We run inspection and small repairs under water for a group of ports, and want to take most routine dives away from our divers.
We need a light untethered underwater vehicle with cameras and a gripper, built in our own workshop.

1. Volume: 20 vehicles a year.
2. Sea water of 0 to 25 °C, down to 80 m, IP68. Every sealed hull is proof-tested at 12 bar.
3. Two people carry it: 45 kg at most. It fits our van rack, 1,100 long, 600 wide and 650 mm high, with everything fitted.
4. Without power it floats level and rises slowly.
5. It holds its place in a current of 1.2 m/s from ahead or 0.5 m/s from the side.
6. It lifts 2 kg at the gripper and stays level. It grips lines, and pipes up to 50 mm, turns what it holds, and keeps its hold when power fails.
7. 48 V on board, 1,500 W in all. Our dives average 400 W and last two hours. It charges overnight with all hulls shut.
8. It sees ahead with a sense of distance, and sees and lights the gripper's work.
9. It carries equipment that we supply:
   - sonar, 122 wide, 42 high, four M4 holes at 40 x 80 underneath;
   - velocity log, 66 across, two M4 holes 44 apart, looking down;
   - position beacon, 56 across, two M4 holes 36 apart;
   - folding satellite mast, two M4 screws 75 apart;
   - 15 W computer, four M3 holes at 32 x 44. The crew must see before a dive, with nothing opened, that it is dry.
10. One recovery line at the stern takes twice the vehicle's weight.
11. Cost: 25,000 euros each at most, without the equipment in item 9.
12. We are a general machine shop. No piece may need a tool or mould above 2,000 euros, and one fitter assembles the vehicle with hand tools.

**Design reasoning**

**What the current and the load ask**

I take the vehicle as a solid box, 530 wide, 550 high and 980 long, with a drag coefficient of 1. From ahead at 1.2 m/s the drag is 0.5 × 1025 × 0.29 × 1.2² = 215 N. From the side at 0.5 m/s it is 0.5 × 1025 × 0.54 × 0.5² = 69 N. Open frames should do better.

The 2 kg load hangs about 0.43 m ahead of the middle and pitches the nose down with 19.6 × 0.43 = 8.4 N m. If buoyancy acts 38 mm above the weight, as I estimate, a 35 kg vehicle rights itself with at most 35 × 9.81 × 0.038 = 13 N m. Left alone it would tip about 30°, so the thrusters must hold its pitch.

**Seven equal thrusters**

Four level thrusters stand 30° off the long axis. I expect 74 N from each at 4 A, which gives 4 × 74 × cos 30° = 256 N ahead and 148 N sideways. At 45° they would give 209 N ahead, which is too little. Set parallel, they could not push sideways. Full sideways thrust would also turn the vehicle: the aft pair's lever about the middle is 0.261 m, the forward pair's 0.116. With the aft pair throttled to hold the heading, 74 × (1 + 0.116 / 0.261) = 107 N remain. The jets leave the 93 mm ducts at √(74 / (1025 × 0.0068)) = 3.3 m/s and the current enters at 1.2 × cos 30° = 1.04 m/s, which leaves about 256 × (1 − 1.04 / 3.3) = 175 N ahead. The level thrusters must therefore sustain more than 4 A; how much, and whether the motors, the boards that drive them and the supply they share can bear it, has to be tested. The batteries will empty sooner.

Three upright thrusters form a triangle, two at the bow and one aft. One alone could lift the load but not correct pitch or roll. To hold the load level, the bow pair, 0.206 m ahead, lifts with (8.4 + 19.6 × 0.18) / 0.386 = 31 N, and the aft one, 0.18 m behind, pulls down with 11 N.

Each motor turns a 90 mm propeller directly in a duct of 93 mm bore. The motor runs in oil, and a sprung piston keeps the oil 0.4 to 1.2 bar above the sea. An air-filled motor would put the full 12 bar across its shaft seal. A split collet grips a plain 6 mm shaft end. Peak torque and thrust ask √((0.67 / 0.003)² + 117²) = 252 N of friction, and the collet gives about 900 N.

**A frame that weighs little in water**

The decks and skids are 12 mm HDPE, which is slightly lighter than water. A 4 mm aluminium deck of 680 × 370 would weigh 2.7 kg, or 1.7 kg in the sea, and would need 1.9 litres more foam. The HDPE is also thick enough to take M5 screws in its edge. The two side frames are 12 mm aluminium plate and stiffen the box.

Rigid foam lies on top and the batteries hang low, for stability. Seven steel ballast plates, two to starboard and five to port, trim it.

The recovery eye sits on an 8 mm aluminium Y frame under the lower deck. Twice the weight is 687 N. Its moment at the first screw row, 120 mm away, pulls 687 × 120 / 68 = 1,212 N on the two front screws. The frame's two arms, each 20 wide, see about 150 MPa just ahead of that row; 6061-T6 yields near 276.

**Hulls for 12 bar**

Two battery pods are cut from drawn tube of 88.9 mm. It sees 17 MPa at proof and buckles only near 2 × 69,000 / 0.89 × (3.175 / 85.7)³ = 7.9 MPa of pressure. One hull with both packs end to end would be longer than the 680 mm chassis.

The computer sits in a clear acrylic tube, 90 outside and 75 inside, so water in it shows at a glance. Its hoop stress at proof is 2 × 1.2 × 45² / (45² − 37.5²) = 7.9 MPa. Acrylic bears about 70, and the tube would buckle near 2 × 3,000 / 0.86 × (7.5 / 82.5)³ = 5.2 MPa, or 52 bar. Acrylic hardly conducts heat, so an 8 mm aluminium tray and ring lead the 15 W to the aft flange. At an estimated 2.5 K/W that is about 38 K above the sea, or 63 °C in the warmest water; we need the computer's limit from you.

The power and communications boxes are milled from billet with 8 mm lids. The weakest wall is the 6 mm back of the communications box, with an open span of 116 × 128: 0.35 × 1.2 × 116² / 6² = 157 MPa at proof.

**A hand that turns without letting go**

A gear motor of 0.6 N m turns an M6 screw. At 25% efficiency it pulls 2π × 0.6 × 0.25 / 0.001 = 940 N. Each jaw takes half of that on a 19 mm lever, so the first notch, 45 mm out, grips with about 470 × 19 / 45 = 200 N. The last notch, 97 mm out, grips with 92 N; at a friction of 0.15 that holds 2 × 0.15 × 92 = 28 N against the load's 19.6 N. The thread's 3.4° lead angle lies below its friction angle of about 10°, so the grip stays without power. A faster screw would close sooner but could run back. This one takes 12 s for its 12 mm.

The jaw tips open about 135 mm. The middle notch, 30 wide, holds a 50 mm pipe on its edges.

The pull passes through a swivel bearing, so the wrist rolls freely. A 0.25 N m motor and gears of 17 and 43 teeth give about 0.55 N m. A 2 kg object held 20 mm off centre asks 0.4 N m, and the seal's friction comes on top. The gripper slides back 80 mm for transport.

**Seeing the work**

A stereo pair at the bow looks ahead. Behind it a tilting camera sees from about 13° down to 80° down; the jaws' three notches lie 47 to 60° down. A micro servo drives it through equal gears inside the camera's sealed housing, so no moving seal is needed. Two lights tip to 45° down.

**Power and cables**

Each pod holds 48 V and 10.5 Ah and gives 16 A, so the pair gives 1,536 W and 1,008 Wh. Each charges at 3 A through a capped socket in its tail.

Nine drives and lights with a small socket each, 21 mm across, would need 189 mm of a box wall that is 180 long and has four more sockets to carry. Instead, two five-pin sockets carry stacks of plugs, with a fuse in every plug. Ties hold most of the cables to the upper deck, under the float.

**Processes for twenty a year**

- Decks and skids are milled from sheet, and metal plates are laser-cut, with tapped holes drilled afterwards.
- Round hulls are turned, and boxes are milled with 8 mm pocket corners for the cutter.
- Ducts, propellers and saddles are printed in nylon powder. A mould for the duct would break the 2,000 euro limit, and printing lets struts, motor cup and foot be one piece.
- Motors, bearings, seals, connectors, domes and battery packs are bought.

**Assembly and service**

Thrusters, modules, pods and gripper are closed and tested on the bench. The lower deck takes the gripper, skids, level thrusters and modules. The upper deck follows with the upright thrusters, cameras and lights, then the side frames and pods. The plugs are seated and the lights aimed before the float goes on.

**Check against the brief**

1. Volume: met; no process here needs more than 20 a year.
2. Depth and IP68: the hulls worked out above hold at 12 bar; the others have yet to be worked out, and every hull and seal is to be tested. Sea water: corrosion where anodised aluminium meets stainless steel needs a soak test.
3. Mass: 35 kg by estimate, to be weighed. Size: met, about 990 × 525 × 552 mm with the cable loops.
4. Level and buoyant: to be tested; the last trim is made in water.
5. Current: missed from ahead, with about 175 N against 215; sideways to be tested. I estimate 107 N against 69 there, but in still water; thrust falls in a current and in reverse.
6. Load and grip: lift met, with 31 N of the bow pair's 148 at 4 A; grip met by calculation; staying level under the load, and wrist torque against seal friction, are to be tested.
7. Power: met, with 1,536 W, 2.5 hours at 400 W, and about 4 hours to charge. Two hours take 800 Wh, so cold and age may cost the packs 20%; their capacity at 0 °C is to be measured.
8. View: met ahead and at the jaws. The tilting camera cannot look ahead past the stereo pair. Light on the jaws is to be tested.
9. Supplied equipment: met if the computer bears 63 °C; all of it has its mounts, and the clear tube shows water. A cable splice tied to the folded mast would have to come off before the mast is raised, so two ties of its own hold it on the port side of the plate, across the rear thruster's well from the mast. Its aft cable passes about 10 mm under the folded mast.
10. Recovery: the Y frame holds by calculation; the whole path through the deck is to be pull-tested.
11. Cost: not costed; parts and work must be priced against the 25,000 euros before release. HDPE decks, stock tube, one thruster design used seven times and printed ducts serve it.
12. Tooling: met, no moulds. Labour: met by calculation; the screws need only hand tools, and a hand-turned screw clamp with sleeves presses in the bearings, the seals and the jaws' cross pin, which would otherwise need a small bench press. A bearing carrier 0.03 mm over its bore presses with about 7 MPa and asks 0.15 × 7 × π × 37.7 × 6 = 750 N. The cross pin is the tightest metal fit, 0.03 mm over its 4 mm hole. The rod yields before the pin presses with 600 MPa, so it asks less than 0.15 × 600 × π × 4 × 4 = 4,500 N. The clamp's M10 screw gives about 10 / (0.2 × 0.01) = 5,000 N at 10 N m, which is 100 N on a 100 mm bar. It is to be tried on the first thruster and the first gripper.

I accept three weak spots. The jaws are slow. The lights can only be aimed with the float off. The plugs also lie under the float, so a fault there means lifting it.

Stronger thrusters are not yet in the model that follows. Please don't release it for building until the thrusters can hold the vehicle against the current from ahead.

design.py (build123d, millimetres) builds the pieces and their assembly, and ends with product, the parts list, where each made piece names the folder of its shop programs. Part 1 of 5:

FILE: design.py
"""Seven-thruster underwater vehicle with battery pods, computer tube, stereo camera and gripper.

X points forward, Y to port, Z up. The skids stand on z = 0.
"""

import collections
import functools
import math

from build123d import *


# ---- Screws and seals
PITCH = {2: 0.4, 2.5: 0.45, 3: 0.5, 4: 0.7, 5: 0.8, 6: 1.0, 10: 1.5}  # ISO 261 coarse
CLEAR = {2: 2.4, 2.5: 2.9, 3: 3.4, 4: 4.5, 5: 5.5, 6: 6.6}  # ISO 273 medium
FIT = 0.1  # play of a sealing spigot in its bore
SEAT_688, SEAT_6802 = 15.99, 23.99  # bearing seats 16 M7 and 24 M7
WASHERS = {4: (16, 4.3, 1.2), 5: (15, 5.3, 1), 6: (20, 6.4, 1.5)}  # large washers: outside, bore, thickness
THICK_WASHERS = {4: (12, 4.3, 1.6), 5: (15, 5.3, 2)}  # DIN 7349
LOCK_NUTS = {4: (7, 3.2, 5), 5: (8, 4.7, 6.2), 6: (10, 5.2, 7)}
THIN_NUTS = {6: (10, 3), 10: (16, 5)}  # ISO 4035: across flats, height
CORD, GROOVE_W, GROOVE_H = 2, 2.65, 1.6  # O-ring and its groove: 20% squeeze
PORT, STEM_PORT, CHARGE_THREAD = (10, 1), (8, 0.75), (12, 1)  # threads for penetrators and the charge socket's cap
PENETRATOR_H, PORT_THREAD, LONG_THREAD, STEM_H, STEM_THREAD = 20, 8, 16, 22, 6
PCB = 1.6
LIGHT_PCB = 0.8  # the LEDs' heat passes through it

# ---- Keyed stackable wet-mate connectors, locked by a screw through their middle
Shell = collections.namedtuple("Shell", "thread nut flange flange_h plug recess recess_h tail blank_h")
SMALL, LARGE = Shell(12, 15, 21, 6, 21, 13, 4, 20, 5), Shell(14, 17, 26, 9, 28, 22, 6.5, 35, 3)  # the large one holds two 4 mm power contacts
SHELLS, CONTACT_AMPS = {4: SMALL, 5: LARGE, 8: SMALL, 9: SMALL}, {4: 10, 5: 25, 8: 5, 9: 5}  # by the number of pins
PLUG_H, PLUG_KEY, TAIL_D, SOCKET_SHANK, SOCKET_NUT_H, KEY_PIN = 10, 1, 9, 14, 3, 2
FUSE, FUSE_Y, FUSE_THREAD, FUSE_CAP_L = (5.2, 20), 9, (7, 0.75), 4  # cartridge IEC 60127-2 in the tail of each five-pin plug
PLUG_WAY = 32  # a five-pin plug passes a hole of this size endwise

# ---- Chassis
PLATE = 12  # side frames, decks, skids and rails
HALF_WIDTH = 197
DECK_Y = HALF_WIDTH - PLATE
STERN, BOW, CHIN, KEEL_END = -330, 350, 130, 266
LOWER, UPPER = 209, 335  # undersides of the decks
FLOOR, DECK = LOWER + PLATE, UPPER + PLATE  # their top faces
RAIL_H = 14
UPPER_SCREWS_X, LOWER_SCREWS_X = (-285, -130, 40, 325), (-285, -130, 20)
SKID_Y, SKID_SCREWS_X = 159, (-270, -130, 70)
SKID_HOLES_X, SKID_HOLES_Z = range(-150, 61, 52), 10
RAIL_Y, RAIL_X, RAIL_TOP = 62, (58, 196), 254
RAIL_SCREWS_X, SONAR_PLATE_SCREWS_X = (68, 186), (158, 174)
SONAR_PLATE_T, SONAR_X, SONAR_W, SONAR_H = 4, (182, 284), 122, 42
SONAR_SCREWS = [(x, y) for x in (205, 245) for y in (-40, 40)]
GUSSETS_X, GUSSET, GUSSET_SCREW = (-222, 80), (48, 60), (35, 50)  # inward from the skid, down from the deck
CHIN_BLOCK_X, CHIN_BLOCK_SIZE, CHIN_BLOCK_SCREW_Y = 233, (65, 178, 30), 55
CHIN_RELIEF = (40, 7)  # the stowed hand turns in it
BALLAST_AT, BALLAST_SIZE, BALLAST_SCREW_Y = (-278, 100), (60, 80, 6), 22  # under the lower deck
BALLAST_STACKS = (2, 5)  # plates to starboard and to port: it floats level in sea water
Y_FRAME_T, Y_FRAME_EYE, EYE_BOLT = 8, -440, 10
Y_FRAME_SCREWS = [(x, s * y) for x, y in ((-320, 86), (-320, 50), (-252, 47)) for s in (-1, 1)]  # two rows take the moment of a lift
DVL_X, DVL_D, DVL_H, DVL_SCREW_Y = -285, 66, 25, 22
CHEEK_T, CHEEK_SCREWS_X = 10, (292, 312)

# ---- Float and trim foam
# Rows: x, half width, height of the crease, height of the shoulder
FLOAT_ROWS = [(-360, 193, 388, 401), (-290, 197, 414, 436), (-170, 197, 420, 440), (-40, 197, 419, 440),
              (70, 197, 405, 438), (200, 197, 404, 435), (310, 192, 403, 432), (375, 184, 402, 430)]
FLOAT_AFT, FLOAT_NOSE, FLOAT_HORN = -352, 324, 350
FLOAT_SKIRT, FLOAT_SHOULDER, FLOAT_CROWN = 14, 32, 3
FLOAT_SEAT, WELL_D = 436, 108
FLOAT_ROOMS = (380, 391, 398, 409, 417)  # ceilings of the hollow
FLOAT_RAKE = [(292, DECK - 1), (343, 394), (FLOAT_HORN + 1, 414)]
POSTS = [(x, y) for x in (-305, 90) for y in (-145, 145)]
POST_D, POST_TOP, FLOAT_WASHER = 16, 422, (30, 6.4, 1.5)  # the washers press the foam with 0.4 MPa at twice the weight
PAYLOAD_X, PAYLOAD_Y, PAYLOAD_T = (-296, 318), 92, 8
PAYLOAD_SCREWS = [(x, y) for x in (-275, 20, 240) for y in (-50, 50)]
BOW_BLOCK_X, BOW_BLOCK_Z, BOW_BLOCK_SIZE = 358, 409, (66, 192, 38)
BOW_BLOCK_SCREWS = [(376, -60), (376, 60)]
STERN_BLOCK_AT, STERN_BLOCK_SIZE = (-384, 314), (134, 192, 25)
STERN_BLOCK_SCREW = (STERN_BLOCK_AT[0], 258)
STERN_BLOCK_INSERT = (STERN_BLOCK_AT[0], 335)  # a second screw, from inboard

# ---- Thruster: z runs from the duct's intake rim toward the motor's nose
THRUST_ANGLE, THRUST_PAD = 30, 56
THRUST_Z = FLOOR + THRUST_PAD
FORWARD_AT, AFT_AT, VERTICAL_AT, REAR_AT = (45, 108), (-296, 130), (206, 120), (-180, 0)
DUCT_D, DUCT_L, DUCT_BORE = 108, 55, 93
STRUT_HEEL_Z, CUP_BORE, CUP_D, CUP_H = -22, 45, 49, 7  # the struts are full webs from the duct to a cup round the motor's end
PAD_Z, PAD_SCREW_Y = -26, 12
MOUNT_L, MOUNT_W, MOUNT_H, MOUNT_SCREW = 42, 36, 40, 11
PROP_D, PROP_PITCH, PROP_HUB, BLADES = 90, 65, (-50, -36), 3
HUB_D, NUT_SEAT, COLLET_TOP = 26, -47, -33
BLADE_ROWS = [(10, 17, 8), (20, 26, 5.4), (33, 35, 3.4), (46, 30, 2)]  # radius, chord, thickness: 8 MPa at the root at peak thrust
MOTOR_D, MOTOR_FACE, MOTOR_MOUTH, MOTOR_NOSE, MOTOR_PCD = 44, -27, 69, 77, 36
SHAFT_D, SHAFT_END, SHAFT_TIP, ROTOR_BORE = 8, 6, -42, 10
STATOR_D, STATOR_BORE, STATOR_Z, WINDING = 36, 23, (-8, 18), 4
SEAL_Z, BEARING_Z = -31.7, (-23, -18, 24)
MOTOR_BORE, CARRIER_D, CARRIER_Z, DRIVER_Z, LEAD_R = 38, 37.7, (23, 29), 35, 14
CIRCLIP_T, CIRCLIP_GROOVE = 1.5, (40, 1.6)  # DIN 472 for a bore of 38
CAP_THREAD, PISTON_D, PISTON_Z, INDICATOR, INDICATOR_D = (40, 1), 24, (56, 68), 6.5, 5
SPRING_Z, PISTON_SEAL_Z, PISTON_GROOVE, PISTON_POCKET = (58, 73), 64.5, 1.75, (17.6, 5.2)  # the sliding O-ring is squeezed 12%
CLIP_Z, CLIP_RECESS = MOTOR_NOSE + INDICATOR - 2, (10, 2)
STEM_Z, STEM_FLAT, STEM_BAND = 47, MOTOR_BORE / 2 + STEM_THREAD, 52  # a band round the housing gives the stem its thread and seat
BEARING_RELIEF = (16.6, 1.3)  # the reamer runs out in it, so that the bearing meets a full shoulder

# ---- Modules: length, height, thickness with the lid; the back lies on z = 0
POWER, COMMS, ATTITUDE = (180, 130, 40), (155, 152, 53), (70, 178, 54)
WALL, LID, BACK, LEDGE, LID_SCREW, LID_SEAL, POCKET_R = 10, 8, 6, 12, 3.5, 7.6, 8
ATTITUDE_LID, ATTITUDE_PORT_Z, LID_SPIGOT, LIGHT_BACK = 4, 22, 2.5, 10
STATUS_AT = (-6, 26)
MODULE_X, MODULE_Y, ATTITUDE_X = -129, 113, 67
MODULE_SCREW_X, MODULE_SCREW_Z = 72.5, (275, 312)
SOCKETS_AT = {POWER: [(x, 19) for x in (-62, -36, -10, 16, 39, 62)], COMMS: [(-50, 32), (-33, 18), (-11, 18), (11, 18), (33, 18), (50, 32)]}  # x, z: their nuts clear the corners
# On each socket: its pins, the heading of its key, on which all its cables leave, and whose plugs stand on it from the bottom up
STACKS = {
    POWER: [(5, 50, ["starboard light", "vertical starboard", "port light", "vertical port", "forward port"]), (9, 85, ["link"]),
            (5, 230, ["forward starboard", "aft starboard", "aft port", "vertical rear"]), (8, 230, ["tether"]), (4, 230, ["starboard pod"]), (4, 160, ["port pod"])],
    COMMS: [(9, 200, ["log", "beacon", "mast"]), (9, 130, ["tube"]), (9, 60, ["stereo"]), (9, 280, ["uplink"]), (9, 50, ["camera"]), (9, 300, ["sonar", "gripper", "attitude"])],
}
MODULE_BOARDS = {POWER: (156, 54, 22), COMMS: (132, 88, 26)}  # length, height, screws above and below the middle
XT60_HOLE, XT60_PITCH, XT60_ON_POD = 2.7, 7.2, 32
BATTERY_PLUGS, BUS_PLUGS = [(58, 10), (39.5, 10)], [(-12.5, 10), (-51.5, 10)]  # on the power board
DIODES_AT, DIODE_PITCH, DIODE_HOLE = [(30 + 10.8 * k, 0) for k in range(4)], 2.54, 1.2  # TO-220FPAB: anode, cathode, anode; under the power board
LINK_HEADER_X, PORT_HEADERS_X, HEADER_PEGS = -32, [22 * (k - 2.5) for k in range(6)], (3, 7.7, 4.7)  # Micro-Fit 2 x 5; its pegs: hole, spacing, from the edge
ATTITUDE_BOARD, ATTITUDE_BOARD_SCREW, ATTITUDE_SCREW = (46, 80), (19, 36), (30, 45)
SHEET, BEND_R, FLANGE, FLANGE_SCREW = 4, 5, 27, (60, 20)

# ---- Tilting camera: z runs forward from the dome's centre
CAMERA_AT, CAMERA_D, CAMERA_BODY, CAMERA_BORE = (320, 0, 341), 80, 72, 62
CAMERA_BACK, CAMERA_FLOOR, CAMERA_FACE, CAMERA_THREAD, DOME_R = -121, -111, -4, (76, 1), 33
CAMERA_SEAL_D, CAMERA_PORT = 67.6, (-17, -11)
CHASSIS_SCREWS = [(-20, 16), (20, 16)]
TILT_MODULE, TILT_TEETH, TILT_GEAR_Y, TILT_ARM_Y, SERVO_Y = 1, 30, (15.5, 19.5), (20, 23.5), 4.5
SERVO_HOLES, SERVO_EAR = (-19.2, 8.6), 2.5  # ears of the micro servo
CAMERA_BOARD_Z, CAMERA_BOARD, CAMERA_BOARD_SCREW = -77, (44, 42), 18
COLLAR_X, COLLAR_W, COLLAR_SCREW_Y = 250, 20, 54

# ---- Stereo camera and lights
STEREO, STEREO_AT, STEREO_FACE_T, STEREO_BACK = (176, 72, 50), (362, 0, 367), 8, 8
BASELINE, STEREO_DOME_R, HOOD_SCREW, STEREO_PORT = 110, 24, 26, (24, 17)
HOOD_GAP = 0.4  # a hood stands this clear of the face, so that it bears on its dome's flange
STEREO_SIDE_SCREWS = [(-20, 12), (20, 12)]  # height and depth on the housing's ends
LIGHT, LIGHT_AT, LIGHT_TILT, LIGHT_PIVOT = (56, 46, 22), (334, 136, 379), 12, 16
WINDOW_T, BEZEL_T, BEZEL_RIBS, LIGHT_PORT = 6, 2, (1.6, 8.4), (0, -7)  # ribs: width, pitch
LIGHT_SWING = LIGHT_TILT + 45
LIGHT_CLAMP = (22, 215)  # radius and angle of the clamp screws about the pivot; their slots keep two thicknesses from the bend
LIGHT_EAR, LIGHT_FOOT_X, BRACKET_X = 9, (-20, -1), (-29, 8)
LIGHT_PLAY = 0.2  # on each side in its bracket, until the screws draw the legs in
BRACKET_W = LIGHT[0] + 2 * (LIGHT_PLAY + SHEET)

# ---- Computer tube and battery pods: z runs forward from the tube's aft end
TUBE_AT, TUBE_D, TUBE_BORE, TUBE_LAND, TUBE_L = (76, 0, 494), 90, 75, 76, 272
SPIGOT, RADIAL_SCREW_Z, SPIGOT_SEALS = 22, 5, (11.5, 17)
MOUTH, MOUTH_Z = 1.2, (7.4, 9.2)  # a hull is this much wider at its screw holes, which the O-rings pass untouched; a ramp of 18 degrees leads to the land
FLANGE_T, FLANGE_BORE, CAP_PCD, FRONT_CAP_T, AFT_CAP_T = 10, 58, 78, 8, 14
TUBE_PORTS = [(-6, 19.5), (-17, -6)]
RING_Z, RING_T, RING_PCD, TRAY_Y, TRAY_T, TRAY_W, TRAY_L, TRAY_SCREW_X = (22, 112, 184), 8, 66, -20, 8, 50, 175, 14
CAP_GROOVE = (3, 1, 60, 8)  # across the front cap: width, depth, slope, distance from the middle
RING_FOOT_SCREW = 13  # from a ring's back
COMPUTER_Z, TUBE_BOARD_Z, TUBE_BOARD, TUBE_BOARD_SCREW = 152, 72, (44, 60), (18, 26)
SADDLES_X, SADDLE_W, SADDLE_FOOT, SADDLE_SCREW_Y = (140, 306), 16, 4, 56
POD_AT, POD_D, POD_BORE, POD_LAND, POD_L = (-333, 213, 163), 88.9, 82.55, 83.5, 470  # drawn tube 3 1/2 x 1/8 inch
POD_DISC, TAIL_SCREWS, PRY_SLOT = 81, 60, 3  # a key reaches two of the tail's screws from outboard and the third through the skid
POD_NOSE, POD_TAIL, POD_HOLLOW, POD_PORT_R = 32, 30, 62, 18
NOSE_FLOOR = 8 - POD_NOSE
POD_LEADS, POD_LEAD_HOLE = [(-POD_PORT_R, 4 * (k - 1.5)) for k in range(4)], 1.9  # the cable's cores in the battery board, two a pole
BANDS_X, BAND_W, BAND_T, POD_SADDLE_H = (-314, 108), 12, 0.8, 40
STANDOFF, POD_PCD, POD_TRAY_T, PAD_T = 25, 71, 2, 3
PACK_Z = SPIGOT + 2 * STANDOFF + PCB + POD_TRAY_T + PAD_T
PACK_L = POD_L - SPIGOT - PAD_T - PACK_Z

# ---- Fittings on the float
BEACON_AT, BEACON_D, BEACON_H, BEACON_SCREW, BEACON_PLATE = (-263, -196, 445), 56, 65, 18, 6
MAST_Y, MAST_TOP, MAST_RAIL, MAST_SCREWS_X, STROBE_AT = -76, 496, 12, (-110, -35), (-185, 27, 73)
SPLICE_X, SPLICE_Y, SPLICE_D, SPLICE_TIES_X = (-268, -56), 70, 28, (-240, -120)  # beside the rear thruster's well, clear of the mast

# ---- Gripper: z runs forward from the spindle's flange
GRIPPER_AT, STOW, WRIST_ROLL = (285, 0, 198), 80, -22
BARREL_D, BARREL_BORE, BARREL_LAND, BARREL_Z, STOP_D = 60, 53, 54, (-375, -100), 66
KEYWAY = (6, 1.2)  # along the barrel's port side
BARREL_SPIGOT, BARREL_SEAL = 16, 11.5
NOSE_D, NOSE_Z, VENT_Z = 40, (-116, -3), -26
SPINDLE_D, WRIST_BEARINGS_Z, HEAD_PCD = 15, (-116, -36), 27
WRIST_SEAL, WRIST_SEAL_Z, GRIP_BEARING_Z, SUPPORT_T = (20, 32), -10, (-20, -11), 2  # a thrust bearing 51102 on a support ring takes the pull of the jaws
SEAL_LEAD, ROD_LEAD = (17.5, 3.5), (11.2, 1.7)  # lead-ins of 20 degrees for the lip seal and the rod's O-ring: diameter, length
WRIST_MODULE, WHEEL_TEETH, PINION_TEETH, WRIST_GEAR_Z = 0.5, 43, 17, (-130, -124)
WRIST_OFFSET = WRIST_MODULE * (WHEEL_TEETH + PINION_TEETH) / 2
FRAME_D, FRAME_PCD, FRAME_T, MOTOR_PLATE_Z, THRUST_BLOCK_Z = 52, 43, 3, (-135, -132), (-270, -244)
ROD_D, ROD_Z, TONGUE, LEAD_SCREW = 10, (-42, 71), 4, 6
RELIEF_D, RELIEF_Z, PINION_BORE = 10.5, -60, (4.04, 3.54)  # the spindle's bore behind the rod; the pinion's, with a gap for adhesive
SPINDLE_GROOVE = (14.3, NOSE_Z[0] - 1.2, 1.1)  # DIN 471 for a shaft of 15: diameter, height, width
# The rod turns with the wrist; the nut that draws it does not, so the wrist neither moves the jaws nor feels the screw's torque
SWIVEL_Z, SWIVEL_PCD, SWIVEL_BEARING, NUT_Z, NUT_FLANGE = (-212, -208), 21, (14, 5), (-241.5, -220.2), (28, 10)
POST_SIZES, POST_STUD, BOARD_POSTS = (8, 6), 9, 90
HEAD, HEAD_Z, FORK_Z, FORK_W, FORK_GAP = (52, 34), (4, 80), 54, 20, 12.2
SHOULDER, SHOULDER_THREAD = (5, FORK_W), (4, 8)  # the jaws' pivot screws
JAW_BUSH = (7, 5.05, 10)  # keeps each jaw off its steel pivot
RINSE_Z, RINSE_POCKET, COVER, COVER_SCREW = 32, (20, 26), (38, 50, 2), (14.5, 21)
ANODE, ANODE_Z = (22, CLEAR[4], 6), 17  # zinc, on a bare seat: it wastes in place of the head and the jaws' slots
JAW_T, JAW_PIVOT, JAW_PIN_Z, JAW_STROKE, LEVER_T = 12, (19, 72), 66, 12, 3.8
GUIDE_T, GUIDE_SCREW_Y, GRIPPER_SLOT = 16, 46, 38
GUIDES_X = (GRIPPER_AT[0] + BARREL_Z[0] + GUIDE_T / 2, GRIPPER_AT[0] + BARREL_Z[1] - STOW - GUIDE_T / 2)
# Gear motors: diameter, gearbox, can, shaft, flat, shaft length, boss, bolt circle, thread, its depth
WRIST_MOTOR, JAW_MOTOR = (22, 21.7, 32, 4, 3.5, 12, 12, 17, 2.5, 4), (28, 33, 38, 6, 5.5, 16, 16, 22, 3, 5)
ENCODER_L = 6

# ---------------------------------------------------------------- Features that many pieces share

CUT, SIDES = Mode.SUBTRACT, (-1, 1)
UP, DOWN, FORE, AFT = (0, 0, 1), (0, 0, -1), (1, 0, 0), (-1, 0, 0)
HANGING = (Align.CENTER, Align.CENTER, Align.MAX)
FLIP = Rot(180, 0, 0)


def seat(at, z=UP, x=None):
    """A place on a face; z points out of the material."""
    return Location(Plane(origin=at, z_dir=z, x_dir=x))


def circle_of(n, pcd, z, out=UP, start=0):
    return [Rot(0, 0, start + 360 * k / n) * seat((pcd / 2, 0, z), out) for k in range(n)]


def corners(a, b):
    return [(i * a, j * b) for i in SIDES for j in SIDES]


def mirrored(half):
    """A whole outline from its half at +y."""
    return [*half, *[(p[0], -p[1], *p[2:]) for p in reversed(half) if p[1]]]


def outline(points, radius=0):
    """A polygon. A third number rounds that corner, or chamfers it if negative."""
    ends = []
    for k, p in enumerate(points):
        r, here = p[2] if len(p) > 2 else radius, Vector(p[:2])
        a, b = ((Vector(q[:2]) - here).normalized() for q in (points[k - 1], points[(k + 1) % len(points)]))
        half = math.radians(a.get_angle(b)) / 2
        back = r / math.tan(half) if r > 0 else -r
        crown = here + (a + b).normalized() * (r / math.sin(half) - r) if r > 0 else None
        ends.append((here + a * back, crown, here + b * back))
    with BuildSketch() as sketch:
        with BuildLine():
            for k, (start, crown, end) in enumerate(ends):
                if (start - ends[k - 1][2]).length > 1e-6:
                    Line(ends[k - 1][2], start)
                if crown is not None:
                    ThreePointArc(start, crown, end)
                elif start != end:
                    Line(start, end)
        make_face()
    return sketch.sketch


def oblong(x0, x1, y0, y1, radius=0):
    return outline([(x0, y0), (x1, y0), (x1, y1), (x0, y1)], radius)


def centred(length, width, radius=0, inset=0):
    return oblong(inset - length / 2, length / 2 - inset, inset - width / 2, width / 2 - inset, radius)


def discs(d, spots=((0, 0),), bore=0):
    with BuildSketch() as sketch, Locations(*spots):
        Circle(d / 2)
        if bore:
            Circle(bore / 2, mode=CUT)
    return sketch.sketch


def slab(sketch, low, high, mode=Mode.ADD, on=Plane.XY):
    """Extrudes a sketch between two heights over a plane."""
    extrude((on.offset(low) * sketch).faces(), high - low, dir=on.z_dir, mode=mode)


def spin(profile, mode=Mode.ADD):
    """Revolves (diameter, z) corners about Z."""
    revolve((Plane.XZ * outline([(p[0] / 2, *p[1:]) for p in profile])).faces(), Axis.Z, mode=mode)


def drill(places, d, depth, mode=CUT):
    with Locations(*places):
        Cylinder(d / 2, depth, align=HANGING, mode=mode)


def tap(places, m, depth, run_out=3):
    """Blind tapped holes, drilled so many pitches deeper."""
    drill(places, m, depth)
    drill(places, m - PITCH[m], depth + run_out * PITCH[m])


def seal_grooves(bore, heights, depth=GROOVE_H):
    for z in heights:
        slab(discs(bore + 1, bore=bore - 2 * depth), z - GROOVE_W / 2, z + GROOVE_W / 2, CUT)


def polar(r, degrees):
    return r * math.cos(math.radians(degrees)), r * math.sin(math.radians(degrees))


def gear(module, teeth, backlash, turn=0):
    """Involute spur teeth, 20 degrees; one tooth points along x, turned by turn."""
    pitch = module * teeth / 2
    base, tip, root = pitch * math.cos(math.radians(20)), pitch + module, pitch - 1.25 * module
    unwound = lambda r: math.tan(math.acos(base / r)) - math.acos(base / r)
    half = lambda r: math.degrees((math.pi * module / 2 - backlash) / (2 * pitch) + unwound(pitch) - unwound(max(r, base)))
    radii = [max(base, root) + (tip - max(base, root)) * k / 2 for k in range(3)]
    with BuildSketch() as sketch:
        with BuildLine():
            for k in range(teeth):
                at = lambda r, side, n=k: polar(r, turn + 360 * n / teeth + side * half(r))
                for side in SIDES:
                    ThreePointArc(*[at(r, side) for r in radii])
                    if root < base:
                        Line(at(root, side), at(base, side))
                Line(at(tip, -1), at(tip, 1))
                Line(at(root, 1), at(root, -1, k + 1))
        make_face()
    return sketch.sketch


def wrap(r, reach, half, grow=0):
    """What a strap encloses: a circle of radius r and a bar at x = reach, from -half to half."""
    angle = math.degrees(math.atan2(half, reach) + math.acos(r / math.hypot(reach, half)))
    (x, y), (dx, dy) = polar(r + grow, angle), polar(grow, angle)
    bar = [(reach + dx, half + dy), (reach + grow, half + dy / 2)] if grow else [(reach, half)]
    with BuildSketch() as sketch:
        with BuildLine():
            ThreePointArc((x, y), (-r - grow, 0), (x, -y))
            Polyline(*mirrored([(x, y), *bar]))
        make_face()
    return sketch.sketch


# ---------------------------------------------------------------- Where the units sit


def level_thruster(at, side, inward):
    return seat((at[0], side * at[1], THRUST_Z), (*polar(1, -side * inward * THRUST_ANGLE), 0), UP)


# name: place of the duct, turn of the motor in it, hand of the propeller
THRUSTERS = {
    "forward starboard": (level_thruster(FORWARD_AT, -1, 1), 0, "Left"),
    "forward port": (level_thruster(FORWARD_AT, 1, 1), 0, "Right"),
    "aft starboard": (level_thruster(AFT_AT, -1, -1), 0, "Right"),
    "aft port": (level_thruster(AFT_AT, 1, -1), 0, "Left"),
    "vertical starboard": (Pos(VERTICAL_AT[0], -VERTICAL_AT[1], UPPER), 120, "Right"),
    "vertical port": (Pos(*VERTICAL_AT, UPPER), -120, "Left"),
    "vertical rear": (Pos(*REAR_AT, UPPER), -120, "Right"),
}
LEVEL = [place for name, (place, _, _) in THRUSTERS.items() if "vertical" not in name]
UPRIGHT = [place for name, (place, _, _) in THRUSTERS.items() if "vertical" in name]
PAD_HOLES = [seat((-THRUST_PAD, s * PAD_SCREW_Y, PAD_Z), AFT) for s in SIDES]
MOUNT_HOLES = [Pos(-THRUST_PAD - MOUNT_L / 2 + s * MOUNT_SCREW, 0, 0) for s in SIDES]
STEM = seat((STEM_FLAT, 0, STEM_Z), FORE)
POWER_PLACE = seat((MODULE_X, -MODULE_Y, FLOOR + POWER[1] / 2), (0, 1, 0), AFT)
COMMS_PLACE = seat((MODULE_X, MODULE_Y, FLOOR + COMMS[1] / 2), (0, -1, 0), FORE)
ATTITUDE_PLACE = seat((ATTITUDE_X, 0, UPPER), DOWN, (0, -1, 0))
PLATE_PLACES = [seat((MODULE_X, s * MODULE_Y, (FLOOR + UPPER) / 2), (0, s, 0), (-s, 0, 0)) for s in SIDES]
CAMERA_PLACE = seat(CAMERA_AT, FORE, DOWN)
STEREO_PLACE = seat(STEREO_AT, FORE, (0, 1, 0))
LIGHT_PLACES = [seat((LIGHT_AT[0], s * LIGHT_AT[1], LIGHT_AT[2]), FORE, (0, 1, 0)) * Rot(-LIGHT_TILT, 0, 0) * Pos(0, 0, -LIGHT_PIVOT) for s in SIDES]
TUBE_PLACE = seat(TUBE_AT, FORE, (0, 1, 0))
POD_PLACES = [seat((POD_AT[0], s * POD_AT[1], POD_AT[2]), FORE, (0, s, 0)) for s in SIDES]
GRIPPER_PLACE = seat(GRIPPER_AT, FORE, DOWN)
HEAD_PLACE = GRIPPER_PLACE * Rot(0, 0, WRIST_ROLL)


def plan(places):
    return [(p.position.X, p.position.Y) for p in places]


def both(xs, y):
    return [(x, s * y) for s in SIDES for x in xs]


FLANGE_SPOTS = both([MODULE_X + s * FLANGE_SCREW[0] for s in SIDES], MODULE_Y + FLANGE_SCREW[1])
GUSSET_SPOTS = both(GUSSETS_X, SKID_Y - PLATE / 2 - GUSSET_SCREW[0])
CHIN_SPOTS = both([CHIN_BLOCK_X], CHIN_BLOCK_SCREW_Y)
BALLAST_SPOTS = [[(BALLAST_AT[0], s * BALLAST_AT[1] + y) for _, y in both([0], BALLAST_SCREW_Y)] for s in SIDES]
CHEEK_SPOTS = both(CHEEK_SCREWS_X, (STEREO[0] + CHEEK_T) / 2)
LIGHT_SPOTS = both([LIGHT_AT[0] + x for x in LIGHT_FOOT_X], LIGHT_AT[1])
ATTITUDE_SPOTS = plan(ATTITUDE_PLACE * Pos(x, y) for x, y in corners(*ATTITUDE_SCREW))

# Cable ties, each through two holes of a deck: x, y, heading of the cables
TIE_HOLE, TIE_SPAN, PLATE_TIE, STRAP_AT, PLUG_TIE_AT = 5, 14, (-280, 28), (-54, TUBE_PORTS[1][0]), (-33, TUBE_PORTS[1][0])
TIES = {
    "Upper deck": {"tether": (-314, -110, 0), "starboard pod": (-314, -78, 0), "port pod": (-314, -32, 160), "log": (-314, 8, 10), "beacon": (-314, 42, 25), "mast": (-314, 74, 15), "tube": (-314, 108, 0),
                   "aft port": (-256, 26, 90), "forward starboard": (10, -118, 10), "starboard side": (-80, -156, 15), "starboard bow": (20, -56, 0), "starboard well": (106, -52, 0),
                   "forward port": (10, 58, 35), "port bow": (45, 51, 15), "port well": (106, 52, 0), "cameras": (-4, 104, 150)},
    "Lower deck": {"gripper": (-110, 43, 0)},
}


def tie_holes(deck):
    """On the lower deck the gripper's slot is the second hole."""
    return [tuple(Vector(x, y) + Vector(polar(s * TIE_SPAN / 2, way + 90)))[:2] for x, y, way in TIES[deck].values() for s in SIDES[deck == "Lower deck":]]


# ---------------------------------------------------------------- Chassis


def make_side_frame():
    """Drawn in side view: x forward, y up."""
    low, high = LOWER + RAIL_H, DECK - RAIL_H
    x, z = STERN_BLOCK_SCREW
    with BuildPart() as frame:
        slab(outline([(STERN, LOWER, 4), (CHIN, LOWER, 3), (CHIN + 3, low + 3, 12), (252, 307, 200), (310, high, 40), (BOW, high, 3), (BOW, DECK, 3),
                      (x - 10, DECK, 8), (x - 10, DECK - 22, 8), (STERN, DECK - 22, 6), (STERN, z + 12, 6), (x - 12, z + 12, 10), (x - 12, z - 12, 10), (STERN, z - 12, 6)]), 0, PLATE)
        slab(outline([(STERN + 20, low, 8), (66, low, 30), (150, 260, 200), (218, 303, 100), (250, high, 3), (STERN + 20, high, 8)]), 0, PLATE, CUT)
        slab(discs(CLEAR[5], [(x, UPPER + PLATE / 2) for x in UPPER_SCREWS_X] + [(x, LOWER + PLATE / 2) for x in LOWER_SCREWS_X]), 0, PLATE, CUT)
        slab(discs(5, [STERN_BLOCK_SCREW]) + discs(CLEAR[5], [STERN_BLOCK_INSERT]), 0, PLATE, CUT)  # in the ears behind the stern block
    return frame.part


def edge_holes(xs, z):
    return [seat((x, y, z + PLATE / 2), (0, y, 0)) for x, y in both(xs, DECK_Y)]


def make_lower_deck():
    with BuildPart() as deck:
        slab(outline(mirrored([(STERN, DECK_Y, 0), (CHIN, DECK_Y, 0), (214, 106, 20), (232, 86, 20), (KEEL_END, 80, 6), (KEEL_END, GRIPPER_SLOT, 6),
                               (-120, GRIPPER_SLOT, 10), (-140, 54, 10), (-236, 54, 30)])), LOWER, FLOOR)
        for s in SIDES:  # the bow thrusters blow through these
            slab(outline([(96, s * 76), (224, s * 76), (150, s * 146), (96, s * 146)], 6), LOWER, FLOOR, CUT)
            slab(oblong(-28, 46, s * 56, s * 96, 10), LOWER, FLOOR, CUT)
        m5 = both(SKID_SCREWS_X, SKID_Y) + both(RAIL_SCREWS_X, RAIL_Y) + both(GUIDES_X, GUIDE_SCREW_Y) + Y_FRAME_SCREWS + GUSSET_SPOTS + CHIN_SPOTS
        m4 = plan(p * h for p in LEVEL for h in PAD_HOLES) + FLANGE_SPOTS + both([DVL_X], DVL_SCREW_Y)
        for m, spots in ((4, m4), (5, m5), (6, sum(BALLAST_SPOTS, []))):
            slab(discs(CLEAR[m], spots), LOWER, FLOOR, CUT)
        slab(discs(TIE_HOLE, tie_holes("Lower deck")), LOWER, FLOOR, CUT)
        tap(edge_holes(LOWER_SCREWS_X, LOWER), 5, 15)
    return deck.part


def make_upper_deck():
    with BuildPart() as deck:
        slab(outline(mirrored([(STERN, DECK_Y, 0), (BOW, DECK_Y, 0), (BOW, 102, 4), (320, 102, 6), (320, 42, 4), (166, 42, 10)])), UPPER, DECK)
        slab(oblong(REAR_AT[0] - 52, -26, -MODULE_Y - 2, MODULE_Y + 2, 8), UPPER, DECK, CUT)  # bay of the modules
        slab(discs(DUCT_D - 6, plan(UPRIGHT[:2])), UPPER, DECK, CUT)
        slab(discs(PLUG_WAY, plan(p * STEM for p in LEVEL)), UPPER, DECK, CUT)  # the thrusters' plugs pass here
        m5 = plan(p * h for p in UPRIGHT for h in MOUNT_HOLES) + CHEEK_SPOTS
        for m, spots in ((4, FLANGE_SPOTS + ATTITUDE_SPOTS + LIGHT_SPOTS), (5, m5), (6, POSTS)):
            slab(discs(CLEAR[m], spots), UPPER, DECK, CUT)
        slab(discs(5, both([COLLAR_X], COLLAR_SCREW_Y)), UPPER, DECK, CUT)
        slab(discs(TIE_HOLE, tie_holes("Upper deck")), UPPER, DECK, CUT)
        tap(edge_holes(UPPER_SCREWS_X, UPPER), 5, 15)
    return deck.part


def make_skid():
    """Drawn in side view: x forward, y up."""
    under, over = POD_AT[2] - POD_SADDLE_H / 2, POD_AT[2] + POD_SADDLE_H / 2
    windows = [[(-211, 24), (-160, under), (-340, under)], [(-191, 20), (-11, 20), (-52, under), (-138, under)],
               [(13, 20), (62, 20), (64, under), (-33, under)], [(84, 20), (104, 20), (136, 96), (122, under), (86, under)]]
    with BuildPart() as skid:
        slab(outline([(-216, 0, 12), (108, 0, 10), (154, 96, 30), (138, 150, 30), (CHIN, LOWER, 2), (-340, LOWER, 8), (-366, 148, 14)]), -PLATE / 2, PLATE / 2)
        for window in windows:
            slab(outline(window, 3.5), -PLATE / 2, PLATE / 2, CUT)
        for x in BANDS_X:  # the pod's bands pass here
            slab(oblong(x - 11, x + 11, over, over + 15, 3.5), -PLATE / 2, PLATE / 2, CUT)
        slab(discs(CLEAR[5], [(x, SKID_HOLES_Z) for x in SKID_HOLES_X] + [(x, LOWER - GUSSET_SCREW[1]) for x in GUSSETS_X]), -PLATE / 2, PLATE / 2, CUT)
        slab(discs(4, [(x, POD_AT[2] + s * 14) for x in BANDS_X for s in SIDES]), -PLATE / 2, PLATE / 2, CUT)
        slab(discs(9, [(POD_AT[0] + RADIAL_SCREW_Z, POD_AT[2])]), -PLATE / 2, PLATE / 2, CUT)  # the tail's inboard screw comes out here
        tap([seat((x, LOWER, 0), (0, 1, 0)) for x in SKID_SCREWS_X], 5, 20)
    return skid.part


def make_skid_gusset():  # takes a landing with way on to the side
    """x runs inward from the skid, y down from the deck."""
    reach, drop = GUSSET
    with BuildPart() as gusset:
        slab(outline([(0, 0), (reach, 0), (reach, 20, 8), (20, drop, 8), (0, drop)]), -PLATE / 2, PLATE / 2)
        tap([seat((GUSSET_SCREW[0], 0, 0), (0, -1, 0)), seat((0, GUSSET_SCREW[1], 0), AFT)], 5, 15)
    return gusset.part


def make_sonar_rail():
    """Drawn in side view: x forward, y up."""
    with BuildPart() as rail:
        slab(oblong(*RAIL_X, FLOOR, RAIL_TOP, 2), -PLATE / 2, PLATE / 2)
        for x0, x1 in ((78, 104), (112, 152)):
            slab(oblong(x0, x1, RAIL_TOP - 15, RAIL_TOP - 7, 4), -PLATE / 2, PLATE / 2, CUT)
        tap([seat((x, FLOOR, 0), (0, -1, 0)) for x in RAIL_SCREWS_X], 5, 15)
        tap([seat((x, RAIL_TOP, 0), (0, 1, 0)) for x in SONAR_PLATE_SCREWS_X], 4, 14)
    return rail.part


def make_sonar_plate():
    with BuildPart() as plate:
        slab(oblong(150, 260, -67, 67, 6), 0, SONAR_PLATE_T)
        slab(oblong(172, 238, -26, 26, 10), 0, SONAR_PLATE_T, CUT)
        slab(discs(CLEAR[4], SONAR_SCREWS + both(SONAR_PLATE_SCREWS_X, RAIL_Y)), 0, SONAR_PLATE_T, CUT)
    return plate.part


def make_ballast_plate():
    with BuildPart() as plate:
        slab(centred(*BALLAST_SIZE[:2], 6), 0, BALLAST_SIZE[2])
        slab(discs(CLEAR[6], both([0], BALLAST_SCREW_Y)), 0, BALLAST_SIZE[2], CUT)
    return plate.part


def make_y_frame():
    with BuildPart() as frame:
        slab(outline(mirrored([(-372, 0, 12), (-330, 37, 20), (-243, 37, 5), (-243, 57, 5), (-311, 57, 6), (-311, 97, 4), (-340, 97, 20), (-410, 16, 20),
                               (Y_FRAME_EYE - 16, 16, 14)])), 0, Y_FRAME_T)
        slab(discs(5, Y_FRAME_SCREWS), 0, Y_FRAME_T, CUT)
        slab(discs(EYE_BOLT, [(Y_FRAME_EYE, 0)]), 0, Y_FRAME_T, CUT)
    return frame.part


def channel(width, height):
    """Section of a bent U, its back on y = 0."""
    a, b = width / 2, width / 2 - SHEET
    return outline([(-a, height), (-a, 0, BEND_R + SHEET), (a, 0, BEND_R + SHEET), (a, height), (b, height), (b, SHEET, BEND_R), (-b, SHEET, BEND_R), (-b, height)])


def make_module_plate():
    height, middle = UPPER - FLOOR, (UPPER + FLOOR) / 2
    with BuildPart() as plate:
        slab(channel(height, FLANGE), -81, 81, on=Plane.YZ)
        slab(oblong(-38, 64, -24, 42, 3), 0, SHEET, CUT)
        slab(oblong(-66, -56, -24, 42, 5), 0, SHEET, CUT)
        slab(discs(3.5, [(x, -32) for x in range(-48, 49, 24)] + [(x, -41) for x in range(-60, 61, 24)]), 0, SHEET, CUT)
        slab(discs(CLEAR[4], [(s * MODULE_SCREW_X, z - middle) for s in SIDES for z in MODULE_SCREW_Z]), 0, SHEET, CUT)
        drill([seat((x, y, FLANGE_SCREW[1]), (0, y, 0)) for x, y in corners(FLANGE_SCREW[0], height / 2)], 4, SHEET)
    return plate.part


def make_thruster_mount():
    """In the coordinates of the vertical thruster that it carries."""
    with BuildPart() as mount:
        slab(oblong(-THRUST_PAD - MOUNT_L, -THRUST_PAD, -MOUNT_W / 2, MOUNT_W / 2), -MOUNT_H, 0)
        drill([h * FLIP for h in PAD_HOLES], CLEAR[4], MOUNT_L)
        tap(MOUNT_HOLES, 5, 15)
    return mount.part


# ---------------------------------------------------------------- Float, trim foam and what lies on them


def eased(rows, x):
    """The row at x, on curves that pass through the given rows and never overshoot them."""
    rates = [[(v - u) / (b[0] - a[0]) for u, v in zip(a, b)] for a, b in zip(rows, rows[1:])]
    slopes = [rates[0], *([2 * p * q / (p + q) if p * q > 0 else 0 for p, q in zip(a, b)] for a, b in zip(rates, rates[1:])), rates[-1]]
    k = max(i for i in range(len(rows) - 1) if rows[i][0] <= x)
    h = rows[k + 1][0] - rows[k][0]
    t = (x - rows[k][0]) / h
    return [(1 + 2 * t) * (1 - t) ** 2 * a + t * (1 - t) ** 2 * h * p + t * t * (3 - 2 * t) * b + t * t * (t - 1) * h * q
            for a, b, p, q in zip(rows[k], rows[k + 1], slopes[k], slopes[k + 1])]


def float_section(x, half, crease, shoulder):
    side = [(half, DECK), (half, DECK + FLOAT_SKIRT), (half - 3, crease, 10), (half - FLOAT_SHOULDER, shoulder, 22)]
    return Plane.YZ.offset(x) * outline([*side, (0, shoulder + FLOAT_CROWN, 4000), *[(-p[0], *p[1:]) for p in reversed(side)]])


def make_float_skin():
    first, last, stations = FLOAT_ROWS[0][0], FLOAT_ROWS[-1][0], 21
    with BuildPart() as skin:
        loft([float_section(*eased(FLOAT_ROWS, first + (last - first) * k / stations)).face() for k in range(stations + 1)])
    return skin.part


def make_float():
    with BuildPart() as block:
        add(make_float_skin())
        slab(outline(mirrored([(FLOAT_AFT, 182, 14), (FLOAT_AFT + 18, 210), (FLOAT_HORN, 210), (FLOAT_HORN, 150, 40), (FLOAT_NOSE, 100, 12)])), DECK - 1, 460, Mode.INTERSECT)
        slab(outline([*FLOAT_RAKE, (FLOAT_HORN + 1, DECK - 1)]), -210, 210, CUT, Plane.XZ)  # raked bow
        slab(outline(mirrored([(-380, 126), (-276, 126), (-276, 172), (30, 172), (76, 106), (400, 106)]), 12), DECK - 1, FLOAT_ROOMS[0], CUT)  # cable ways
        slab(outline([(-250, 150), (0, 150), (60, 92), (260, 92), (260, -92), (140, -92), (140, 10), (-8, 10), (-8, -120), (-120, -120), (-155, -165), (-250, -165)], 12),
             DECK - 1, FLOAT_ROOMS[1], CUT)  # where they cross or climb
        slab(outline(mirrored([(232, 92), (260, 92), (280, 102), (400, 102)]), 12), DECK - 1, FLOAT_ROOMS[2], CUT)  # over the cameras
        slab(outline([(-14, 140), (-14, -120), (-120, -120), (-147, -155), (-231, -155), (-231, 52), (-261, 52), (-261, 78), (-225, 78), (-225, 140)], 12),
             DECK - 1, FLOAT_ROOMS[3], CUT)  # room for the stacks of plugs
        for room in ((-88, -22, -114, -40), (-202, -162, 62, 98), (-98, -58, 56, 98)):
            slab(oblong(*room, 12), DECK - 1, FLOAT_ROOMS[4], CUT)  # and for the three tallest
        for s in SIDES:
            slab(oblong(266, 400, s * 90, s * 172, 10), DECK - 1, FLOAT_ROOMS[3], CUT)  # the lights stand under the brow
            slab(outline([(236, s * 76), (268, s * 76), (310, s * 124), (310, s * 146), (266, s * 146), (266, s * 136, 0), (236, s * 136)], 10), DECK - 1, FLOAT_ROOMS[4], CUT)  # their cables swing here
        slab(discs(WELL_D, plan(UPRIGHT)), DECK - 1, 460, CUT)
        slab(oblong(-340, 400, -PAYLOAD_Y - 2, PAYLOAD_Y + 2), FLOAT_SEAT, 460, CUT)
        slab(discs(POST_D + 1, POSTS), DECK - 1, 460, CUT)
        slab(discs(FLOAT_WASHER[0] + 2, POSTS), POST_TOP, 460, CUT)
        slab(discs(24, [STRAP_AT, PLATE_TIE]), FLOAT_SEAT - 3, 460, CUT)  # a strap and two ties pass under the payload plate
        slab(discs(16, [PLUG_TIE_AT]), FLOAT_SEAT - 3, 460, CUT)
        slab(discs(36, [(x, SPLICE_Y) for x in SPLICE_TIES_X]), FLOAT_SEAT - 3, 460, CUT)  # and so do the splice's ties
        slab(discs(12, PAYLOAD_SCREWS), FLOAT_SEAT - 16, 460, CUT)
    return block.part


def make_float_post():
    with BuildPart() as post:
        spin([(0, 0), (POST_D, 0, -0.5), (POST_D, POST_TOP - DECK, -1), (0, POST_TOP - DECK)])
        tap([FLIP, Pos(0, 0, POST_TOP - DECK)], 6, 17)
    return post.part


def make_bow_block():
    length, width, height = BOW_BLOCK_SIZE
    spots = [(x - BOW_BLOCK_X, y) for x, y in BOW_BLOCK_SCREWS]
    with BuildPart() as block:
        slab(centred(length, width, 4), 0, height)
        fillet(block.edges().group_by(Axis.Z)[-1], 3)
        slab(discs(8.2, spots), 0, height, CUT)  # for bonded sleeves, which take the screws' pull
        slab(discs(17, spots), height - 10, height, CUT)
    return block.part


def make_chin_block():
    """Painted trim foam: its lift offsets the gripper's weight."""
    with BuildPart() as block:
        slab(centred(*CHIN_BLOCK_SIZE[:2], 3), 0, CHIN_BLOCK_SIZE[2])
        fillet(block.edges().group_by(Axis.Z)[-1], 2)
        slab(centred(CHIN_BLOCK_SIZE[0], CHIN_RELIEF[0]), 0, CHIN_RELIEF[1], CUT)
        slab(discs(12, both([0], CHIN_BLOCK_SCREW_Y)), 0, 16, CUT)  # for potted inserts
        slab(discs(CLEAR[5], both([0], CHIN_BLOCK_SCREW_Y)), 0, CHIN_BLOCK_SIZE[2], CUT)
    return block.part


def make_stern_block():
    length, height, thick = STERN_BLOCK_SIZE
    with BuildPart() as block:
        slab(centred(length, height, 5), 0, thick)
        slab(discs(10.2, [(0, STERN_BLOCK_SCREW[1] - STERN_BLOCK_AT[1])]), 0, thick, CUT)  # for a bonded sleeve
        slab(discs(12, [(0, STERN_BLOCK_INSERT[1] - STERN_BLOCK_AT[1])]), 0, 16, CUT)  # for a potted insert
    return block.part


def make_payload_plate():
    aft, fore = PAYLOAD_X
    with BuildPart() as plate:
        slab(outline(mirrored([(aft, PAYLOAD_Y), (-14, PAYLOAD_Y), (14, 66), (fore, 66)]), 10), 0, PAYLOAD_T)
        slab(discs(WELL_D, [REAR_AT]), 0, PAYLOAD_T, CUT)
        for x0, x1 in ((-20, 116), (164, 282)):
            slab(oblong(x0, x1, -36, 36, 12), 0, PAYLOAD_T, CUT)
        slab(discs(CLEAR[5], PAYLOAD_SCREWS), 0, PAYLOAD_T, CUT)
        slab(discs(4, both(SADDLES_X, SADDLE_SCREW_Y) + [(x, MAST_Y) for x in MAST_SCREWS_X]), 0, PAYLOAD_T, CUT)
        slab(discs(6, [(x, SPLICE_Y + y) for x, y in both(SPLICE_TIES_X, SPLICE_D / 2 + 0.7)]), 0, PAYLOAD_T, CUT)  # for the splice's ties
        for s in SIDES:
            slab(discs(TIE_HOLE, [(PLATE_TIE[0], PLATE_TIE[1] + s * TIE_SPAN / 2)]), 0, PAYLOAD_T, CUT)
            slab(oblong(STRAP_AT[0] - 12, PLUG_TIE_AT[0] + 6, STRAP_AT[1] + s * 6, STRAP_AT[1] + s * 13, 3.2), 0, PAYLOAD_T, CUT)
    return plate.part


SADDLE_DROP = TUBE_AT[2] - FLOAT_SEAT - PAYLOAD_T
TUBE_TIE = (TUBE_D / 2, SADDLE_DROP - 2, 26)


def make_tube_saddle():
    """About the tube's axis; x points down."""
    with BuildPart() as saddle:
        slab(outline(mirrored([(SADDLE_DROP, 64), (SADDLE_DROP - SADDLE_FOOT, 64, 2), (SADDLE_DROP - SADDLE_FOOT, 44, 4), (28, 39, 1.5)])), -SADDLE_W / 2, SADDLE_W / 2)
        slab(discs(TUBE_D), -SADDLE_W / 2, SADDLE_W / 2, CUT)
        slab(wrap(*TUBE_TIE, 2.5) - wrap(*TUBE_TIE), -3, 3, CUT)  # tunnel for the tie
        drill([seat((SADDLE_DROP, s * SADDLE_SCREW_Y, 0), FORE) for s in SIDES], CLEAR[4], SADDLE_FOOT)
    return saddle.part


def make_beacon_spacer():
    return make_sleeve(20, CLEAR[6], BEACON_AT[2] - BEACON_PLATE - POST_TOP - FLOAT_WASHER[2])

def make_beacon_bracket():
    """About the rear starboard float screw."""
    x, y = BEACON_AT[0] - POSTS[0][0], BEACON_AT[1] - POSTS[0][1]
    with BuildPart() as bracket:
        slab(outline([(-20, -2, 9), (6, 20, 9), (x + 26, y + 8, 6), (x + 26, y - 12, 6), (x - 26, y - 12, 6)]), 0, BEACON_PLATE)
        slab(discs(CLEAR[6]), 0, BEACON_PLATE, CUT)
        slab(discs(CLEAR[4], [(x + s * BEACON_SCREW, y) for s in SIDES]), 0, BEACON_PLATE, CUT)
        slab(oblong(x - 6, x + 6, y - 30, y - 2, 5), 0, BEACON_PLATE, CUT)  # the beacon's cable
    return bracket.part


def make_beacon():
    with BuildPart() as beacon:
        spin([(0, 0), (BEACON_D, 0, 2), (BEACON_D, BEACON_H, 4), (0, BEACON_H)])
        slab(discs(9, [(0, -8)]), -8, 0)
        drill([seat((s * BEACON_SCREW, 0, 0), DOWN) for s in SIDES], 4, 8)
    return beacon.part


def make_antenna_mast():
    """Satellite mast, folded aft on its base rail."""
    top = MAST_TOP - FLOAT_SEAT - PAYLOAD_T
    with BuildPart() as mast:
        slab(oblong(PAYLOAD_X[0], -22, -13, 13, 4), 0, MAST_RAIL)
        slab(outline([(-130, MAST_RAIL), (-130, top - 8, 8), (-160, top, 10), (-400, top, 5), (-400, top - 20, 5), (-335, top - 22, 20), (-315, 18, 6), (-170, 18), (-170, MAST_RAIL)]), -14, 14, on=Plane.XZ)
        slab(discs(12, [(-148, 30)]), -17, 17, on=Plane.XZ)  # hinge
        slab(outline([(STROBE_AT[0] - 10, 0, 0), (STROBE_AT[0] + 10, 0, 0), (STROBE_AT[0] + 10, STROBE_AT[1] + 10), (STROBE_AT[0] - 10, STROBE_AT[1] + 10)], 9), top - 16, top)
        slab(discs(18, [STROBE_AT[:2]]), top, STROBE_AT[2])
        drill([seat((PAYLOAD_X[0] - 10, 0, 7), AFT)], 9, 10, Mode.ADD)
        slab(discs(CLEAR[4], [(x, 0) for x in MAST_SCREWS_X]), 0, MAST_RAIL, CUT)
    return mast.part


def make_strobe_lens():
    with BuildPart() as lens:
        spin([(0, 0), (20, 0), (20, 18, 6), (0, 18)])
    return lens.part


def make_cable_splice():
    length = SPLICE_X[1] - SPLICE_X[0]
    with BuildPart() as splice:
        spin([(0, 0), (12, 0), (SPLICE_D, 14, 10), (SPLICE_D, length - 50, 60), (13, length), (0, length)])
    return splice.part


def make_sonar_body():
    aft, fore = SONAR_X
    with BuildPart() as sonar:
        slab(oblong(-SONAR_W / 2, SONAR_W / 2, 0, SONAR_H, 10), aft, fore - 22, on=Plane.YZ)
        slab(oblong(3 - SONAR_W / 2, SONAR_W / 2 - 3, 3, SONAR_H - 3, 7), fore - 22, fore, on=Plane.YZ)
        slab(oblong(-52, 52, 6, 34, 8), fore, fore + 14, on=Plane.YZ)
        slab(oblong(-44, 44, 16, 24, 3), fore + 14, fore + 19, on=Plane.YZ)  # transmitter
        drill([seat((aft - 14, 0, 10), AFT)], 14, 14, Mode.ADD)
        drill([seat((x, y, 0), DOWN) for x, y in SONAR_SCREWS], 4, 8)
    return sonar.part


def make_sonar_bumper():
    with BuildPart() as bumper:
        slab(oblong(-SONAR_W / 2, SONAR_W / 2, 0, SONAR_H, 10) - oblong(3 - SONAR_W / 2, SONAR_W / 2 - 3, 3, SONAR_H - 3, 7), SONAR_X[1] - 22, SONAR_X[1] - 4, on=Plane.YZ)
    return bumper.part


def make_sonar_array():
    with BuildPart() as array:
        slab(oblong(-51, 51, 7, 33, 7) - oblong(-44, 44, 16, 24, 3), SONAR_X[1] + 14, SONAR_X[1] + 18, on=Plane.YZ)
    return array.part


def make_velocity_log():
    with BuildPart() as log:
        spin([(0, 0), (DVL_D, 0, -1), (DVL_D, 1 - DVL_H, -4), (0, 1 - DVL_H)])
        slab(discs(20, corners(12, 12)), -DVL_H, 1 - DVL_H)
        drill([seat((-DVL_D / 2 - 10, 0, -13), AFT)], 10, 12, Mode.ADD)
        drill([Pos(0, s * DVL_SCREW_Y) for s in SIDES], 4, 10)
    return log.part


# ---------------------------------------------------------------- Thruster

MOTOR_HOLES = circle_of(3, MOTOR_PCD, MOTOR_FACE, DOWN)
FILLER = Pos(*polar(14.6, 210), MOTOR_NOSE)


def make_thruster_housing():
    groove, (low, high) = CIRCLIP_GROOVE[0], (CARRIER_Z[1], CARRIER_Z[1] + CIRCLIP_GROOVE[1])
    with BuildPart() as housing:
        spin([(22, -32, -0.3), (28, -32, -0.5), (28, MOTOR_FACE), (MOTOR_D, MOTOR_FACE, -0.5),
              (MOTOR_D, STEM_Z - 12), (STEM_BAND, STEM_Z - 8), (STEM_BAND, STEM_Z + 8), (MOTOR_D, STEM_Z + 12), (MOTOR_D, MOTOR_MOUTH, -0.3),
              (CAP_THREAD[0], MOTOR_MOUTH), (CAP_THREAD[0], 61.6), (CAP_THREAD[0] + 0.4, 61.6), (CAP_THREAD[0] + 0.4, 60), (MOTOR_BORE, 60, -0.5),  # thread and relief
              (MOTOR_BORE, high), (groove, high), (groove, low), (MOTOR_BORE, low), (CARRIER_D, low - 0.8), (CARRIER_D, CARRIER_Z[0]),  # circlip and carrier
              (STATOR_D + 0.05, CARRIER_Z[0], -0.3), (STATOR_D + 0.05, STATOR_Z[0]), (34, STATOR_Z[0]),  # stator's seat
              (34, BEARING_Z[0] + 10), (SEAT_688, BEARING_Z[0] + 10, -0.3), (SEAT_688, BEARING_Z[0]), (13, BEARING_Z[0]),  # two bearings 688
              (13, SEAL_Z + 7), (22, SEAL_Z + 7)])  # shaft seal 8 x 22 x 7
        slab(discs(BEARING_RELIEF[0]), BEARING_Z[0], BEARING_Z[0] + BEARING_RELIEF[1], CUT)
        slab(oblong(STEM_FLAT, STEM_BAND, -10, 10), STEM_Z - 10, STEM_Z + 10, CUT)
        drill([STEM], STEM_PORT[0], STEM_THREAD + 1)
        tap(MOTOR_HOLES, 3, 7)
    return housing.part


def make_thruster_cap():
    with BuildPart() as cap:
        spin([(PISTON_D, 53, -0.6), (MOTOR_BORE - FIT, 53, -0.5), (MOTOR_BORE - FIT, 61), (CAP_THREAD[0], 61, -0.7), (CAP_THREAD[0], MOTOR_MOUTH - 2),
              (38.4, MOTOR_MOUTH - 2), (38.4, MOTOR_MOUTH), (MOTOR_D, MOTOR_MOUTH, -0.3), (MOTOR_D, MOTOR_NOSE, 4.5), (INDICATOR_D + 0.4, MOTOR_NOSE), (INDICATOR_D + 0.4, SPRING_Z[1]), (PISTON_D, SPRING_Z[1])])
        drill([Pos(0, 0, MOTOR_NOSE)], *CLIP_RECESS)
        seal_grooves(MOTOR_BORE, [56.5])
        drill([FILLER], 3, 7)  # oil is filled and air bled here
        drill([FILLER], 3 - PITCH[3], MOTOR_NOSE - 53)
        drill(circle_of(8, 20, MOTOR_NOSE), 2.8, 5)  # the sea reaches the piston here; they also take a pin spanner
    return cap.part


def make_piston_blank():
    (low, high), tip = PISTON_Z, MOTOR_NOSE + INDICATOR
    with BuildPart() as blank:
        spin([(0, low), (PISTON_D - 2 * FIT, low, -0.3), (PISTON_D - 2 * FIT, high, -0.3), (INDICATOR_D, high), (INDICATOR_D, tip, -0.3), (0, tip)])
        seal_grooves(PISTON_D, [PISTON_SEAL_Z], PISTON_GROOVE)
        slab(discs(INDICATOR_D + 1, bore=4), CLIP_Z - 0.1, CLIP_Z + 0.7, CUT)  # DIN 6799
    return blank.part


def make_compensator_piston():
    """Drawn as filled at 20 C. It rises 5 for 2.3 ml, what the 35 ml of oil grow in 85 K, and sinks until its stem is flush."""
    with BuildPart() as piston:
        add(make_piston_blank())
        slab(discs(PISTON_POCKET[0], bore=PISTON_POCKET[1]), SPRING_Z[0], PISTON_Z[1], CUT)
    return piston.part


SPRING_D, SPRING_WIRE, SPRING_COILS, SPRING_FREE = 16, 1.4, 3.5, 27  # 17 N empty, 37 N as filled, 53 N hot: 0.4 to 1.2 bar


def make_compensator_spring():
    return make_sleeve(SPRING_D, SPRING_D - 2 * SPRING_WIRE, SPRING_Z[1] - SPRING_Z[0])


def make_bearing_carrier():
    low, high = CARRIER_Z
    with BuildPart() as carrier:
        spin([(SEAT_688, low, -0.3), (CARRIER_D + 0.03, low, -0.4), (CARRIER_D + 0.03, high), (20, high), (20, high + 2, -0.3), (7, high + 2), (7, DRIVER_Z), (3, DRIVER_Z), (3, BEARING_Z[2] + 5.6),
              (13, BEARING_Z[2] + 5.6), (13, BEARING_Z[2] + 5.1), (SEAT_688, BEARING_Z[2] + 5.1)])
        drill(circle_of(3, 2 * LEAD_R, high, start=180), 7, high - low)  # oil and the phase leads pass
    return carrier.part


def make_thruster_shaft():
    with BuildPart() as shaft:
        spin([(0, SHAFT_TIP), (SHAFT_END, SHAFT_TIP, -0.4), (SHAFT_END, -32.8), (SHAFT_D, -32.8, -0.6), (SHAFT_D, BEARING_Z[0] + 10), (ROTOR_BORE - 0.03, BEARING_Z[0] + 10),
              (ROTOR_BORE - 0.03, BEARING_Z[2]), (SHAFT_D, BEARING_Z[2]), (SHAFT_D, BEARING_Z[2] + 5, -0.4), (0, BEARING_Z[2] + 5)])
    return shaft.part


def make_thruster_stator():
    low, high = STATOR_Z
    with BuildPart() as stator:
        spin([(STATOR_BORE, low), (25, low), (25, low - WINDING, -1), (32.5, low - WINDING, -1), (32.5, low), (STATOR_D, low),
              (STATOR_D, high), (32.5, high), (32.5, high + WINDING, -1), (25, high + WINDING, -1), (25, high), (STATOR_BORE, high)])
        with Locations((0, 0, (low + high) / 2)), PolarLocations(STATOR_BORE / 2, 12):
            Box(1.6, 1.2, high - low, mode=CUT)  # slot mouths
    return stator.part


def make_thruster_rotor():
    return make_sleeve(STATOR_BORE - 1, ROTOR_BORE, STATOR_Z[1] - STATOR_Z[0])


# The nut draws the collet into a steel sleeve, so no nylon lies in the clamp: 1.5 N m give 900 N of friction on the shaft, where peak torque and thrust ask 250
COLLET_D, COLLET_TAPER, COLLET_NECK = 11, 1 / 5, NUT_SEAT + 2
COLLET_SLIT, COLLET_TIP, COLLET_BORE, COLLET_KEY = 0.8, NUT_SEAT - 9, SHAFT_END - 0.02, 2.5  # a key in its tip holds it while the nut goes on
